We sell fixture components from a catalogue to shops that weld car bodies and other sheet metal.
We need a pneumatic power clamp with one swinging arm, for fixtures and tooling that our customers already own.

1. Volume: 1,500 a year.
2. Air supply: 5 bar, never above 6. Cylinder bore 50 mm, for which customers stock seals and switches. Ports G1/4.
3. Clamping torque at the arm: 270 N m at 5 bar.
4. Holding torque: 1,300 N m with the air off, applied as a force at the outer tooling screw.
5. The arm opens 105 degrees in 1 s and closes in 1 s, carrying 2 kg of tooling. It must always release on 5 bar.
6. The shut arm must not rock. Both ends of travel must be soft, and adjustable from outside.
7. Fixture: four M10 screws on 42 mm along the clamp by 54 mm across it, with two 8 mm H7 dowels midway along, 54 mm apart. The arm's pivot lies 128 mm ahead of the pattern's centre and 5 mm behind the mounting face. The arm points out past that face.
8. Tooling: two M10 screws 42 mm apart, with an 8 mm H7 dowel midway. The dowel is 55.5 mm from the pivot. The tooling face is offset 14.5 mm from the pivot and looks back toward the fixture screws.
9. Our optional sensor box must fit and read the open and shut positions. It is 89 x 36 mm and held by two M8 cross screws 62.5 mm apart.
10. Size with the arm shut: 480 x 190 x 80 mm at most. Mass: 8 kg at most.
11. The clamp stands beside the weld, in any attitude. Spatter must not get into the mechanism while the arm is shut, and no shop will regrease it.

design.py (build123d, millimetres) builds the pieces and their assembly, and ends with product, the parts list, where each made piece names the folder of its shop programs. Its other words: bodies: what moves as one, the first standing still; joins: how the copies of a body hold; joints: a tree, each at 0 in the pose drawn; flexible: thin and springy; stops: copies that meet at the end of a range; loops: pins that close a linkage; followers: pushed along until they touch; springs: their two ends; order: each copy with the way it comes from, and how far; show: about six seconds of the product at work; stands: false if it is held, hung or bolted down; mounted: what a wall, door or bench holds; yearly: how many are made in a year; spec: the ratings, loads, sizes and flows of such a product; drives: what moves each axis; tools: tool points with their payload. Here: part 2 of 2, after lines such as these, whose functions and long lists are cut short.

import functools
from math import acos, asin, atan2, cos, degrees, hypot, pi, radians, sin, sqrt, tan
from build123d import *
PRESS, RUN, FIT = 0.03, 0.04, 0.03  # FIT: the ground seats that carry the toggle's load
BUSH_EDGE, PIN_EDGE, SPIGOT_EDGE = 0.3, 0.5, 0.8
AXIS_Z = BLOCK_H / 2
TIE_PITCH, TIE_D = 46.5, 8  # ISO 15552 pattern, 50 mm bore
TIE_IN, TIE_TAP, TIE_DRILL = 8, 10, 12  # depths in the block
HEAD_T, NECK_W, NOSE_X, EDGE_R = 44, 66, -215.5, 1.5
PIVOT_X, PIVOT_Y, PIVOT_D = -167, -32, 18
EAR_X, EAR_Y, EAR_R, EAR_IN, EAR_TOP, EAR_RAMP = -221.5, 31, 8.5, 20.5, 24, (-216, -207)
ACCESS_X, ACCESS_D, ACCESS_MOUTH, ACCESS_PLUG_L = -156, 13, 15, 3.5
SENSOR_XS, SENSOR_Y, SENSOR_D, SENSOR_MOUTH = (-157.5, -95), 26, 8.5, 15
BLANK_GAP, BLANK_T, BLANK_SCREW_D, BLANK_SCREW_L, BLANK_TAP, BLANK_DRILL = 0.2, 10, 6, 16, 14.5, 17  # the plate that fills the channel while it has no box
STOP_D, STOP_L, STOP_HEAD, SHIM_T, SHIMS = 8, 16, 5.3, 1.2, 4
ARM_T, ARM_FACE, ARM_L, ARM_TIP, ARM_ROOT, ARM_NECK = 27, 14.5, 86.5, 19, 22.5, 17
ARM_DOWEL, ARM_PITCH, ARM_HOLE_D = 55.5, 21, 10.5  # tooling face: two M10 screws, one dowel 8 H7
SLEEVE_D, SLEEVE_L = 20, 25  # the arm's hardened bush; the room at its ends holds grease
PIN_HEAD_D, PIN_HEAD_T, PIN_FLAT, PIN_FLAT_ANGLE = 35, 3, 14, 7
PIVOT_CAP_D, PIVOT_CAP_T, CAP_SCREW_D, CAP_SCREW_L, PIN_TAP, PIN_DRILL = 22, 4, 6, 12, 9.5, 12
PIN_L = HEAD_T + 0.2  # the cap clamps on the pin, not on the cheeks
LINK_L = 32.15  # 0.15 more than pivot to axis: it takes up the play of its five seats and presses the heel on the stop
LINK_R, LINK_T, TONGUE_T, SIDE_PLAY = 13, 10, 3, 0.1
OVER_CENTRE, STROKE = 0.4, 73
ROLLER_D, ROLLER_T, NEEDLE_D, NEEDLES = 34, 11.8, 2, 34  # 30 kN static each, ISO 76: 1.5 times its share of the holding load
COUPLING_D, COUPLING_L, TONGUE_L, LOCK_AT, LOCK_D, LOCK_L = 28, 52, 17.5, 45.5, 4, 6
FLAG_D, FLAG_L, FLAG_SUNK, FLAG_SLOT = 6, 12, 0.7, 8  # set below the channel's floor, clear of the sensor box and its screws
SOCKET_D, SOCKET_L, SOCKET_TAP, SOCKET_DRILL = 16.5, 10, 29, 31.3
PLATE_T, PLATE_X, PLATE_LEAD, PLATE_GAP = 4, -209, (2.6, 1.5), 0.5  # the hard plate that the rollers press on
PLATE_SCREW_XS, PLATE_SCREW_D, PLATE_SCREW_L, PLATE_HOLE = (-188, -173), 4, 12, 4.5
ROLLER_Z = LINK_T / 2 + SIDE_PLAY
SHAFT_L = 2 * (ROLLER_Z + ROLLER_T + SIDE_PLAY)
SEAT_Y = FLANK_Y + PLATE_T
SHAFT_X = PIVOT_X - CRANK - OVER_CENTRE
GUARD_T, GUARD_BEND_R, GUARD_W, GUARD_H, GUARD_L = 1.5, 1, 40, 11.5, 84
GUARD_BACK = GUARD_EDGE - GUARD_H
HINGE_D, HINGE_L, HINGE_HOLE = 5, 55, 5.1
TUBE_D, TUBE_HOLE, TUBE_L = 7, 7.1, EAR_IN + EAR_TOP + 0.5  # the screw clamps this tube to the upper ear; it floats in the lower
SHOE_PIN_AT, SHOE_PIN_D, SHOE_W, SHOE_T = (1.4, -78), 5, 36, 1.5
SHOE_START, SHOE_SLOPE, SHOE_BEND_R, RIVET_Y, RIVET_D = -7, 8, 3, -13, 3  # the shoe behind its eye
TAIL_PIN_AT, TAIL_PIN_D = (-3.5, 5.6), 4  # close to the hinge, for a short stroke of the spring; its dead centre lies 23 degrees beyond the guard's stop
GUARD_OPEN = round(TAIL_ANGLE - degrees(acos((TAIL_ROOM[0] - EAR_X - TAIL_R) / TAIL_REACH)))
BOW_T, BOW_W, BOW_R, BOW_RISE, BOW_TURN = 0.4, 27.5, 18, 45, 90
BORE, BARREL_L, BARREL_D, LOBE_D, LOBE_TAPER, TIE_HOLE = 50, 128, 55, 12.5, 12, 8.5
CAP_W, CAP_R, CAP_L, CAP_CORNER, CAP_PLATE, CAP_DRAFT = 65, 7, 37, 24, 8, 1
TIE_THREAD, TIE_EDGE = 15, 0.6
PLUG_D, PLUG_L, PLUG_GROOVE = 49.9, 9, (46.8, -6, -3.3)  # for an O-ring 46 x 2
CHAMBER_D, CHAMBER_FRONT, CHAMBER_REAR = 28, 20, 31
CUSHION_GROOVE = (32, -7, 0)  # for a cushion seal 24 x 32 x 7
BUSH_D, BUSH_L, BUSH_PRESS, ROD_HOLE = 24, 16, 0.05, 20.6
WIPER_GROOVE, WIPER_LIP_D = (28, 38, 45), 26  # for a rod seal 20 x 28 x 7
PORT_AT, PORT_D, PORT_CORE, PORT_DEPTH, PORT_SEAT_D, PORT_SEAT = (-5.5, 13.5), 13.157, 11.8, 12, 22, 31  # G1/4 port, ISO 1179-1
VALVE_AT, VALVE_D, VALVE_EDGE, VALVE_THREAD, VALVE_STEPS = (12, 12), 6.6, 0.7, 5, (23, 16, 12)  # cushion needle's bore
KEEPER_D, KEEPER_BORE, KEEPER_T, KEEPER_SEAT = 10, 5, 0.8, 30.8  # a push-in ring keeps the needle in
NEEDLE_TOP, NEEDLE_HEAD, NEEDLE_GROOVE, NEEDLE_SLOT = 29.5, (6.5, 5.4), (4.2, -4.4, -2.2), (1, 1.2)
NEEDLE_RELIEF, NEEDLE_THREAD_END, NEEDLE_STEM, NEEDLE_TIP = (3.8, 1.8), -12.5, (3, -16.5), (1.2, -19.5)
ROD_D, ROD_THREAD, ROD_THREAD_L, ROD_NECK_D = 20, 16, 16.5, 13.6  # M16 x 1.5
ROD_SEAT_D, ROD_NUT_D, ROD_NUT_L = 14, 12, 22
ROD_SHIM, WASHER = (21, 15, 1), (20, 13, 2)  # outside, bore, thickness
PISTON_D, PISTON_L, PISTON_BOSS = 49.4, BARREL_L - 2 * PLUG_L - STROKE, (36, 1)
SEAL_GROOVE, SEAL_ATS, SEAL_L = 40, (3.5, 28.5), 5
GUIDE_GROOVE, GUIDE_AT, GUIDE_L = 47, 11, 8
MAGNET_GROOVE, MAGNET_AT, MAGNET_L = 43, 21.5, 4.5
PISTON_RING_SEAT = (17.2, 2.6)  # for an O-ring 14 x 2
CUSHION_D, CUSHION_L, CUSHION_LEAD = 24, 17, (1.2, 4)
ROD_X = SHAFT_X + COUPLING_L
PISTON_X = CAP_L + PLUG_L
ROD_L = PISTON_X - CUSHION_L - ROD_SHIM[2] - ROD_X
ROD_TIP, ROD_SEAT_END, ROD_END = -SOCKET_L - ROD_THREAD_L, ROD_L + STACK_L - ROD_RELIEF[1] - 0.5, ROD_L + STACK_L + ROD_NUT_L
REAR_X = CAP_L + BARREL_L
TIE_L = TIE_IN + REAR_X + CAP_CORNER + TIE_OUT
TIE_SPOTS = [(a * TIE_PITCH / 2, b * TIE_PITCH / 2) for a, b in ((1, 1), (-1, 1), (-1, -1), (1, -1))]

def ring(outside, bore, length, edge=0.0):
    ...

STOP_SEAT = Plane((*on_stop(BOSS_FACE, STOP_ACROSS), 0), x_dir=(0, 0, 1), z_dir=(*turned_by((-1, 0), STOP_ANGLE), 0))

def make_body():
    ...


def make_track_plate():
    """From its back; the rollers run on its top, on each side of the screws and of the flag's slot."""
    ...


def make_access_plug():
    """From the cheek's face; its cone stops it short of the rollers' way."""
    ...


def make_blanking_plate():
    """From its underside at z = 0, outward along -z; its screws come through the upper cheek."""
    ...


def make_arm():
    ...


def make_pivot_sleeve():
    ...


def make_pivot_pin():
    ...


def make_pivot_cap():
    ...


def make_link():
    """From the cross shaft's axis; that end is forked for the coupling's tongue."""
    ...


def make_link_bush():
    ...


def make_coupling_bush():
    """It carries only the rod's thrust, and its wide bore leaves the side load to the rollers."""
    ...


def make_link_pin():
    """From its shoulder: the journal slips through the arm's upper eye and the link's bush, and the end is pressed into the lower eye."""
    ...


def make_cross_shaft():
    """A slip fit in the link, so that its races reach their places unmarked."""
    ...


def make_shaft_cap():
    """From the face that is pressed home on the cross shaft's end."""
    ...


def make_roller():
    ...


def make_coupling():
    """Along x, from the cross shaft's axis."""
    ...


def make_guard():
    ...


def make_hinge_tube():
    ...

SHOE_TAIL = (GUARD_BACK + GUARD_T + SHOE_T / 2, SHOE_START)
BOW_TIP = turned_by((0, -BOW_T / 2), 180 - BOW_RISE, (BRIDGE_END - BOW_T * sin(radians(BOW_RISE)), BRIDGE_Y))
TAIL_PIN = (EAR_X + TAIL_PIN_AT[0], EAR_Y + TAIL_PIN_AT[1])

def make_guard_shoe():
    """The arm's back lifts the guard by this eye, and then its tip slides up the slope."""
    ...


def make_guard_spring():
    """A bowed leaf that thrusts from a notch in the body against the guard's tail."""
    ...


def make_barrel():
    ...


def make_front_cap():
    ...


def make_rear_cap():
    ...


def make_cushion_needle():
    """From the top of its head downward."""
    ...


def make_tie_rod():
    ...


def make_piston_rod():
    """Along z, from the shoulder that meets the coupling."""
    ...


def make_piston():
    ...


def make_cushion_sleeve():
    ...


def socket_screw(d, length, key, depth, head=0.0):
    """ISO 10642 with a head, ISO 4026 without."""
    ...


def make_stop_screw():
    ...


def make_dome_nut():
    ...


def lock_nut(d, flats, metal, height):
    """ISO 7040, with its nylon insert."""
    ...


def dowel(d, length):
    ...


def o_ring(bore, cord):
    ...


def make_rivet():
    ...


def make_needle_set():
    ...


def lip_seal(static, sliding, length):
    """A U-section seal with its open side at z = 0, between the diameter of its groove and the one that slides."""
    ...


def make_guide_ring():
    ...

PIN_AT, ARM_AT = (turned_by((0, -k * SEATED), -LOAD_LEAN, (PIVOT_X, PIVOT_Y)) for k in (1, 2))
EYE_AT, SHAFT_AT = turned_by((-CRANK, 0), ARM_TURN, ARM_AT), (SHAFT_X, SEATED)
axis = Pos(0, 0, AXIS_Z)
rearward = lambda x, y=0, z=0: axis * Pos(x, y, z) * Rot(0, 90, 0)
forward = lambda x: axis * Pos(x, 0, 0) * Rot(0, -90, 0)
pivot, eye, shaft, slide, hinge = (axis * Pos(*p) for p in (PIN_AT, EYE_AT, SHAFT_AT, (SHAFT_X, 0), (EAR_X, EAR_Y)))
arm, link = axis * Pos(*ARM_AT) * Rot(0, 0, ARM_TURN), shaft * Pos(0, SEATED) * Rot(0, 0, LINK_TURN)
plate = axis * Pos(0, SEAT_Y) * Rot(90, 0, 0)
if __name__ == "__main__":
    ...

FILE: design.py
    sides = [Rot(0, 0, 0), Rot(180, 0, 0)]
    front, rear = forward(CAP_L), rearward(REAR_X)
    needles, keepers = ([cap * Pos(VALVE_AT[0], y, VALVE_AT[1]) * Rot(-90, 0, 0) for cap in (front, rear)] for y in (NEEDLE_TOP, KEEPER_SEAT))
    piston, stop = rearward(PISTON_X), axis * STOP_SEAT.location

    assembly = Compound(children=[
        axis * make_body(),  # Body-1
        *[stop * Pos(0, 0, k * SHIM_T) * ring(16, 8.4, SHIM_T) for k in range(SHIMS)],  # Stop shim
        stop * Pos(0, 0, SHIMS * SHIM_T) * Rot(0, 0, 15) * make_stop_screw(),  # Stop screw-1
        plate * make_track_plate(),  # Track plate-1
        *[plate * Pos(x, 0, PLATE_T) * socket_screw(PLATE_SCREW_D, PLATE_SCREW_L, 2.5, 1.76, 2.24 * PLATE_SCREW_D) for x in PLATE_SCREW_XS],  # Plate screw
        axis * Pos(ACCESS_X, 0, HEAD_T / 2) * make_access_plug(),  # Access plug-1
        plate * Pos(0, BLANK_GAP, -BLANK_GAP) * make_blanking_plate(),  # Blanking plate-1
        *[axis * Pos(x, SENSOR_Y, HEAD_T / 2 - (SENSOR_MOUTH - 2.24 * BLANK_SCREW_D) / 2) * socket_screw(BLANK_SCREW_D, BLANK_SCREW_L, 4, 2.64, 2.24 * BLANK_SCREW_D) for x in SENSOR_XS],  # Blank screw
        arm * make_arm(),  # Arm-1
        arm * Pos(0, 0, -SLEEVE_L / 2) * make_pivot_sleeve(),  # Pivot sleeve-1
        pivot * Pos(0, 0, HEAD_T / 2) * Rot(0, 0, PIN_FLAT_ANGLE) * make_pivot_pin(),  # Pivot pin-1
        pivot * sides[1] * Pos(0, 0, PIN_L - HEAD_T / 2) * make_pivot_cap(),  # Pivot cap-1
        pivot * sides[1] * Pos(0, 0, PIN_L - HEAD_T / 2 + PIVOT_CAP_T) * socket_screw(CAP_SCREW_D, CAP_SCREW_L, 4, 2.64, 13.44),  # Cap screw-1
        eye * Pos(0, 0, -ROLLER_Z) * make_link_pin(),  # Link pin-1
        link * make_link(),  # Link-1
        link * Pos(LINK_L, 0, -LINK_T / 2) * make_link_bush(),  # Link bush-1
        shaft * Pos(0, 0, -SHAFT_L / 2) * make_cross_shaft(),  # Cross shaft-1
        *[shaft * side * Pos(0, 0, SHAFT_L / 2) * make_shaft_cap() for side in sides],  # Shaft cap
        *[shaft * side * Pos(0, 0, ROLLER_Z) * make_needle_set() for side in sides],  # Needle set
        *[slide * side * Pos(0, 0, ROLLER_Z) * make_roller() for side in sides],  # Roller
        slide * make_coupling(),  # Coupling-1
        slide * Pos(0, 0, -TONGUE_T / 2) * make_coupling_bush(),  # Coupling bush-1
        slide * Pos(LOCK_AT, 0, ROD_NECK_D / 2 + LOCK_L) * socket_screw(LOCK_D, LOCK_L, 2, 2.34),  # Lock screw-1
        slide * Pos(LOCK_AT, SEAT_Y - FLAG_SUNK) * Rot(-90, 0, 0) * socket_screw(FLAG_D, FLAG_L, 3, 6.24),  # Sensor flag-1
        rearward(ROD_X) * make_piston_rod(),  # Piston rod-1
        rearward(ROD_X + ROD_L) * ring(*ROD_SHIM),  # Rod shim-1
        piston * make_piston(),  # Piston-1
        *[place * make_cushion_sleeve() for place in (forward(PISTON_X), rearward(PISTON_X + PISTON_L))],  # Cushion sleeve
        piston * Pos(0, 0, PISTON_L + CUSHION_L) * ring(*WASHER),  # Piston washer-1
        piston * Pos(0, 0, PISTON_L + CUSHION_L + WASHER[2]) * lock_nut(ROD_NUT_D, 18, 10.8, 14.4),  # Piston nut-1
        piston * Pos(0, 0, PISTON_L - PISTON_RING_SEAT[1] / 2) * o_ring(14, 2),  # Piston O-ring-1
        *[place * lip_seal(SEAL_GROOVE, BORE, SEAL_L - 0.5) for place in (rearward(PISTON_X + SEAL_ATS[0] + 0.5), forward(PISTON_X + SEAL_ATS[1] + SEAL_L - 0.5))],  # Piston seal
        piston * Pos(0, 0, GUIDE_AT + 0.1) * make_guide_ring(),  # Guide ring-1
        piston * Pos(0, 0, MAGNET_AT + 0.1) * ring(PISTON_D - 0.4, MAGNET_GROOVE, MAGNET_L - 0.2),  # Magnet ring-1
        front * make_front_cap(),  # Front cap-1
        rear * make_rear_cap(),  # Rear cap-1
        rearward(CAP_L) * make_barrel(),  # Barrel-1
        front * Pos(0, 0, CHAMBER_FRONT) * ring(BUSH_D + BUSH_PRESS, ROD_D, BUSH_L, PIN_EDGE),  # Rod bush-1
        front * Pos(0, 0, WIPER_GROOVE[1]) * lip_seal(WIPER_GROOVE[0], ROD_D, 7),  # Rod seal-1
        *[cap * Pos(0, 0, CUSHION_GROOVE[1]) * lip_seal(CUSHION_GROOVE[0], CUSHION_D, 7) for cap in (front, rear)],  # Cushion seal
        *[cap * Pos(0, 0, sum(PLUG_GROOVE[1:]) / 2) * o_ring(46, 2) for cap in (front, rear)],  # Barrel O-ring
        *[place * make_cushion_needle() for place in needles],  # Cushion needle
        *[place * Pos(0, 0, sum(NEEDLE_GROOVE[1:]) / 2) * o_ring(4, 1.5) for place in needles],  # Needle O-ring
        *[place * ring(KEEPER_D + PRESS, KEEPER_BORE, KEEPER_T) for place in keepers],  # Needle keeper
        *[rearward(-TIE_IN, y, z) * make_tie_rod() for y, z in TIE_SPOTS],  # Tie rod
        *[rearward(REAR_X + CAP_CORNER, y, z) * make_dome_nut() for y, z in TIE_SPOTS],  # Dome nut
        hinge * make_guard(),  # Guard-1
        hinge * Pos(0, 0, EAR_TOP) * socket_screw(HINGE_D, HINGE_L, 3, 2.2, 11.2),  # Hinge screw-1
        hinge * Pos(0, 0, EAR_IN - TUBE_L) * make_hinge_tube(),  # Hinge tube-1
        hinge * sides[1] * Pos(0, 0, TUBE_L - EAR_IN) * lock_nut(HINGE_D, 8, 4.7, 6.2),  # Hinge nut-1
        hinge * Pos(*SHOE_TAIL) * Rot(0, 0, -90) * make_guard_shoe(),  # Guard shoe-1
        hinge * Pos(GUARD_BACK, RIVET_Y) * Rot(0, -90, 0) * make_rivet(),  # Shoe rivet-1
        hinge * Pos(*SHOE_PIN_AT, -GUARD_W / 2) * dowel(SHOE_PIN_D, GUARD_W),  # Shoe pin-1
        hinge * Pos(*TAIL_PIN_AT, -GUARD_W / 2) * dowel(TAIL_PIN_D, GUARD_W),  # Tail pin-1
        axis * Pos(*BOW_TIP) * Rot(0, 0, 180 - BOW_RISE) * make_guard_spring(),  # Guard spring-1
    ])


# ======================================================================== The product
def copies(name, count=2):
    return [f"{name}-{k + 1}" for k in range(count)]


def made(folder, material, finish, **more):
    return {"folder": folder, "material": material, "finish": finish, **more}


def seal(name, material="rubber NBR"):
    return {"bought": name, "material": material, "finish": "black rubber"}


def thread(male, d, pitch, start, end):
    return {"male": male, "d": d, "pitch": pitch, "from": list(start), "to": list(end)}


def put(names, way=None, travel=40, **more):
    return {"put": [names] if isinstance(names, str) else names, **({"from": list(way), "travel": travel} if way else {}), **more}


def at(x, y, z=0):
    return [x, y, AXIS_Z + z]


X, Y, Z, NX, NY, NZ = (1, 0, 0), (0, 1, 0), (0, 0, 1), (-1, 0, 0), (0, -1, 0), (0, 0, -1)
STOP_WAY = tuple(round(v, 6) for v in STOP_SEAT.z_dir)
WORK_BAR, MOST_BAR, CLAMP_NM, HOLD_NM = 5, 6, 270, 1300
PUSH_PER_BAR = pi * BORE**2 / 40
BLACK, BRIGHT, ALLOY, BEARING = "blackened steel", "steel", "alloy steel 42CrMo4", "bearing steel 100Cr6"


def cap_steps(cap, k, inward):
    return [put(cap), *([put("Rod bush-1", inward, 60), put("Rod seal-1", NX, 20)] if k == 1 else []), put(f"Cushion seal-{k}", inward, 20), put(f"Barrel O-ring-{k}", inward, 20),
            {"group": f"needle {k}", "steps": [put(f"Cushion needle-{k}"), put(f"Needle O-ring-{k}", Y, 10)]}, put(f"@needle {k}", Y, 30), put(f"Needle keeper-{k}", Y, 10)]


# Supply: air at 5 bar, 6 at most, from the fixture's 5/2 valve. The rear port closes the clamp and the front port opens it.
# Without air the closed toggle holds; the open arm does not.
# The clamp has no cable, board or sensor of its own; switches, valve and emergency stop belong to the welding cell.
# Needles, track, tongue, the arm's faces and the arm's and the link's bushes are greased for life with a lithium EP grease with MoS2.
product = {
    "name": "Pneumatic toggle power clamp, 50 mm bore",
    "yearly": 1500,
    "pieces": {
        "Body": made("body", ALLOY, BLACK, threads=[thread(False, TIE_D, 1.25, (0, y, z), (-TIE_TAP, y, z)) for y, z in TIE_SPOTS]),
        "Track plate": made("track_plate", "tool steel O1", BRIGHT),
        "Access plug": made("access_plug", "free-cutting steel 11SMnPb30", BLACK),
        "Blanking plate": made("blanking_plate", "aluminium 6061-T6", "aluminium"),
        "Arm": made("arm", ALLOY, BLACK),
        "Pivot sleeve": made("pivot_sleeve", BEARING, BRIGHT),
        "Pivot pin": made("pivot_pin", ALLOY, BRIGHT),
        "Pivot cap": made("pivot_cap", "free-cutting steel 11SMnPb30", "zinc steel"),
        "Link": made("link", ALLOY, BRIGHT),
        "Link bush": made("link_bush", BEARING, BRIGHT),
        "Link pin": made("link_pin", BEARING, BRIGHT),
        "Cross shaft": made("cross_shaft", BEARING, BRIGHT),
        "Shaft cap": made("shaft_cap", "phosphor bronze", "bronze"),
        "Roller": made("roller", BEARING, BRIGHT),
        "Coupling": made("coupling", "steel C45", BRIGHT, threads=[thread(False, ROD_THREAD, 1.5, (COUPLING_L - SOCKET_L, 0, 0), (COUPLING_L - SOCKET_TAP, 0, 0))]),
        "Coupling bush": made("coupling_bush", "phosphor bronze", "bronze"),
        "Piston rod": made("piston_rod", "steel C45", "chrome", threads=[thread(True, ROD_THREAD, 1.5, (0, 0, ROD_TIP), (0, 0, -SOCKET_L))]),
        "Piston": made("piston", "aluminium 6061-T6", "aluminium"),
        "Cushion sleeve": made("cushion_sleeve", "aluminium 6061-T6", "aluminium"),
        "Front cap": made("front_cap", "aluminium A356", "#b4b6b9 paint", threads=[thread(False, VALVE_THREAD, 0.8, *[(VALVE_AT[0], y, VALVE_AT[1]) for y in VALVE_STEPS[:2]])]),
        "Rear cap": made("rear_cap", "aluminium A356", "#b4b6b9 paint", threads=[thread(False, VALVE_THREAD, 0.8, *[(VALVE_AT[0], y, VALVE_AT[1]) for y in VALVE_STEPS[:2]])]),
        "Barrel": made("barrel", "aluminium 6063-T6", "aluminium"),
        "Cushion needle": made("cushion_needle", "brass C360", "brass", threads=[thread(True, VALVE_THREAD, 0.8, (0, 0, NEEDLE_THREAD_END), (0, 0, -NEEDLE_HEAD[1] - NEEDLE_RELIEF[1]))]),
        "Tie rod": made("tie_rod", "steel C45", "zinc steel", threads=[thread(True, TIE_D, 1.25, (0, 0, a), (0, 0, b)) for a, b in ((0, TIE_THREAD), (TIE_L, TIE_L - TIE_THREAD))]),
        "Guard": made("guard", "steel DC01", BLACK),
        "Hinge tube": made("hinge_tube", "free-cutting steel 11SMnPb30", BLACK),
        "Guard shoe": made("guard_shoe", "steel DC01", BLACK),
        "Guard spring": made("guard_spring", "spring steel", BLACK, flexible=True),
        "Stop screw": {"bought": f"ISO4017 M{STOP_D}x{STOP_L}"},
        "Stop shim": {"bought": f"hardened and ground shim washer 8.4 x 16 x {SHIM_T}, sold in steps of 0.02", "material": "steel C45", "finish": BRIGHT},
        "Cap screw": {"bought": f"ISO10642 M{CAP_SCREW_D}x{CAP_SCREW_L}", "finish": BLACK},
        "Hinge screw": {"bought": f"ISO10642 M{HINGE_D}x{HINGE_L}", "finish": BLACK},
        "Hinge nut": {"bought": f"ISO7040 M{HINGE_D}"},
        "Plate screw": {"bought": f"ISO10642 M{PLATE_SCREW_D}x{PLATE_SCREW_L}", "finish": BLACK},
        "Blank screw": {"bought": f"ISO10642 M{BLANK_SCREW_D}x{BLANK_SCREW_L}", "finish": BLACK},
        "Lock screw": {"bought": f"ISO4026 M{LOCK_D}x{LOCK_L}"},
        "Sensor flag": {"bought": f"ISO4026 M{FLAG_D}x{FLAG_L}"},
        "Rod shim": {"bought": "shim ring {1} x {0} x {2} DIN 988, sold from 0.1 to 2 in steps of 0.1".format(*ROD_SHIM), "material": "spring steel", "finish": BRIGHT},
        "Piston washer": {"bought": "small washer {1} x {0} x {2} ISO 7092, 300 HV".format(*WASHER), "material": "steel C45", "finish": "zinc steel"},
        "Needle keeper": {"bought": f"push-in retaining ring for a bore of {KEEPER_D}, toothed, without a groove", "material": "stainless spring steel 301", "finish": BRIGHT},
        "Piston nut": {"bought": f"ISO7040 M{ROD_NUT_D}"},
        "Dome nut": {"bought": f"DIN1587 M{TIE_D}", "finish": BLACK},
        "Shoe pin": {"bought": f"ISO2338 {SHOE_PIN_D}x{GUARD_W}"},
        "Shoe rivet": {"bought": f"RIVET {RIVET_D}x{GUARD_T + SHOE_T:g}"},
        "Tail pin": {"bought": f"ISO2338 {TAIL_PIN_D}x{GUARD_W}"},
        "Needle set": {"bought": f"needle roller bearing set, {NEEDLES} needles {NEEDLE_D} x {ROLLER_T} DIN 5402", "material": BEARING, "finish": BRIGHT, "grams": 10},
        "Rod bush": {"bought": "sintered bronze bush 20 x 24 x 16 ISO 2795", "material": "sintered bronze", "finish": "bronze"},
        "Rod seal": seal("pneumatic rod lip seal and wiper 20 x 28 x 7 NBR"),
        "Piston seal": seal("pneumatic piston lip seal 50 x 40 x 4.5 NBR"),
        "Cushion seal": seal("cushion lip seal 24 x 32 x 7 NBR"),
        "Magnet ring": seal("stretch-on rubber-bonded ferrite piston magnet 49 x 43 x 4.3"),
        "Guide ring": {"bought": "split piston guide ring 50 x 47 x 7.8 acetal", "material": "acetal (POM)", "finish": "white plastic", "flexible": True},
        "Barrel O-ring": {"bought": "ORING 46x2"},
        "Piston O-ring": {"bought": "ORING 14x2"},
        "Needle O-ring": {"bought": "ORING 4x1.5"},
    },
    "bodies": {
        "frame": ["Body-1"],
        "piston": ["Piston rod-1", "Piston-1", *copies("Cushion sleeve"), "Rod shim-1", "Piston washer-1", "Piston nut-1", "Piston O-ring-1", *copies("Piston seal"), "Guide ring-1", "Magnet ring-1",
                   "Coupling-1", "Coupling bush-1", "Lock screw-1", "Sensor flag-1"],
        "links": ["Link-1", "Link bush-1"],
        "shaft": ["Cross shaft-1", *copies("Shaft cap"), *copies("Needle set")],
        "arm": ["Arm-1", "Pivot sleeve-1", "Link pin-1"],
        "upper roller": ["Roller-1"],
        "lower roller": ["Roller-2"],
        "guard": ["Guard-1", "Guard shoe-1", "Shoe rivet-1", "Shoe pin-1", "Tail pin-1"],
    },
    # Tie rods, dome nuts, the rod, the flag and all screws go in with a medium thread locker; no join says so
    "joins": [
        ["Pivot sleeve-1", "Arm-1", "press"], ["Link pin-1", "Arm-1", "press"], ["Coupling bush-1", "Coupling-1", "press"], ["Rod bush-1", "Front cap-1", "press"],
        ["Link bush-1", "Link-1", "press"], *[[cap, "Cross shaft-1", "press"] for cap in copies("Shaft cap")],
        ["Needle keeper-1", "Front cap-1", "press"], ["Needle keeper-2", "Rear cap-1", "press"],
        ["Access plug-1", "Body-1", "press"],
        ["Shoe pin-1", "Guard-1", "press"], ["Tail pin-1", "Guard-1", "press"],
    ],
    "joints": [
        {"name": "piston", "type": "slide", "on": "frame", "moves": "piston", "at": at(PISTON_X, 0), "axis": list(X), "range": [0, STROKE]},
        {"name": "arm", "type": "hinge", "on": "frame", "moves": "arm", "at": at(*ARM_AT), "axis": list(NZ)},
        {"name": "links", "type": "hinge", "on": "piston", "moves": "links", "at": at(*SHAFT_AT), "axis": list(NZ)},
        # The cross shaft floats in the link, so that the needles' load doesn't always fall on one spot
        {"name": "shaft", "type": "hinge", "on": "links", "moves": "shaft", "at": at(*SHAFT_AT), "axis": list(Z)},
        *[{"name": name, "type": "hinge", "on": "shaft", "moves": name, "at": at(SHAFT_X, 0, s * (ROLLER_Z + ROLLER_T / 2)), "axis": list(Z)} for name, s in (("upper roller", 1), ("lower roller", -1))],
        {"name": "guard", "type": "hinge", "on": "frame", "moves": "guard", "at": at(EAR_X, EAR_Y), "axis": list(NZ), "range": [0, GUARD_OPEN]},
    ],
    "loops": [{"between": ["links", "arm"], "at": at(*EYE_AT), "axis": list(Z)}],
    # The rod's shim is chosen, from the depth of the rod's shoulder at dead centre, so that the piston meets the front cap 0.4 +-0.1 past it.
    # Its range covers the six lengths between pivot and cap, each held to +-0.1.
    # The stop's shims are chosen so that the heel first meets the screw 1.5 to 2 of stroke before dead centre; the rest preloads the toggle.
    "stops": [{"joint": "arm", "at": 0, "between": ["Arm-1", "Stop screw-1"]}, {"joint": "piston", "at": 0, "between": ["Piston-1", "Front cap-1"]}, {"joint": "piston", "at": STROKE, "between": ["Piston-1", "Rear cap-1"]},
              *[{"joint": "guard", "at": angle, "between": ["Guard-1", "Body-1"]} for angle in (0, GUARD_OPEN)]],
    "followers": [{"joint": "guard", "between": ["Guard shoe-1", "Arm-1"], "toward": -1}],
    "springs": [{"copy": "Guard spring-1", "from": ["frame", at(*BOW_TIP)], "to": ["guard", at(*TAIL_PIN)]}],
    # The ratings are those of the closing stroke; opening, the rod takes a sixth off them
    "drives": [{"joint": "piston", "by": ["Barrel-1", "Piston-1"], "rated": round(WORK_BAR * PUSH_PER_BAR), "peak": round(MOST_BAR * PUSH_PER_BAR), "speed": STROKE}],
    "tools": [{"on": "Arm-1", "at": at(PIVOT_X - ARM_FACE, PIVOT_Y - ARM_DOWEL), "payload_kg": 2}],
    "order": [
        put("Body-1"),
        *[put(shim, STOP_WAY, 20) for shim in copies("Stop shim", SHIMS)],
        put("Stop screw-1", STOP_WAY, 30),
        put("Track plate-1", NX, 115), put(copies("Plate screw"), NY, 80),
        {"group": "toggle", "steps": [
            put("Arm-1"), put("Pivot sleeve-1", Z),
            {"group": "link", "steps": [put("Link-1"), put("Link bush-1", Z, 15)]}, put("@link", Y), put("Link pin-1", Z),
            {"group": "coupling", "steps": [put("Coupling-1"), put("Coupling bush-1", Z, 20)]}, put("@coupling", Y),
            *[{"group": f"roller {k}", "steps": [put(f"Roller-{k}"), put(f"Needle set-{k}", Z, 15)]} for k in (1, 2)],
            {"group": "shaft", "steps": [put("Cross shaft-1"), put("Shaft cap-2", NZ, 10), put("@roller 2", Z)]},
            put("@shaft", NZ), put("@roller 1", Z, 15), put("Shaft cap-1", Z, 10)]},
        put("@toggle", NX, 100),
        put("Pivot pin-1", Z, 50), put("Pivot cap-1", NZ, 15), put("Cap screw-1", NZ, 25),
        {"group": "front cap", "steps": cap_steps("Front cap-1", 1, X)}, put("@front cap", X, 30),
        put("Piston rod-1", X, 240), put("Lock screw-1", Z, 25), put("Sensor flag-1", Y, 35),
        put("Access plug-1", Z, 20), put("Blanking plate-1", Y, 30), put(copies("Blank screw"), Z, 30),
        {"group": "piston", "steps": [put("Piston-1"), put("Magnet ring-1", X, 25), put("Guide ring-1", in_place="opened"), put("Piston seal-1", NX, 15), put("Piston seal-2", X, 15)]},
        put("Rod shim-1", X, 100), put("Cushion sleeve-1", X, 100), put("@piston", X, 80), put("Piston O-ring-1", X, 45), put("Cushion sleeve-2", X, 45),
        put("Piston washer-1", X, 25), put("Piston nut-1", X, 25),
        put("Barrel-1", X, 140),
        {"group": "rear cap", "steps": cap_steps("Rear cap-1", 2, NX)}, put("@rear cap", X, 30),
        put(copies("Tie rod", 4), X, 220), put(copies("Dome nut", 4), X, 25),
        {"group": "guard", "steps": [put("Guard-1"), put("Guard shoe-1", X, 20), put("Shoe pin-1", Z, 45), put("Shoe rivet-1", NX, 10), put("Guard spring-1", Y, 20), put("Tail pin-1", Z, 45)]},
        put("@guard", NX, 70), put("Hinge tube-1", NZ, 50), put("Hinge screw-1", Z, 60), put("Hinge nut-1", NZ, 12),
    ],
    "show": [{"move": {"piston": STROKE}, "seconds": 1.6}, {"move": {"piston": 0}, "seconds": 1.6}, {"move": {"piston": STROKE}, "seconds": 1.4}, {"move": {"piston": 0}, "seconds": 1.4}],
    "stands": False,
    "mounted": ["Body-1"],
    "spec": {
        "grams": 7000,
        # The toggle gives this torque only in the last 0.1 degrees of closing, and 30 to 50 N m through most of the swing
        "work": [{"drive": "piston", "by": "fluid", "out": "arm", "travel": 105, "newtons": CLAMP_NM * 1000, "rated": round(WORK_BAR * PUSH_PER_BAR)}],
        "loads": [{"on": "Arm-1", "newtons": round(HOLD_NM * 1000 / (ARM_DOWEL + ARM_PITCH)), "way": list(NX), "at": at(PIVOT_X - ARM_FACE, PIVOT_Y - ARM_DOWEL - ARM_PITCH)},
                  {"in": "Barrel-1", "bar": MOST_BAR}],
        "mates": [["Front cap-1", "G1/4"], ["Rear cap-1", "G1/4"], ["Body-1", "M10"]],
        "flows": [{"of": "air", "bar": MOST_BAR, "in": at(x, PORT_SEAT - 2, z), "out": at(face, 22), "bore": 2}
                  for x, z, face in ((CAP_L - PORT_AT[1], PORT_AT[0], PISTON_X + 0.5), (REAR_X + PORT_AT[1], -PORT_AT[0], PISTON_X + PISTON_L + 10))],
    },
}
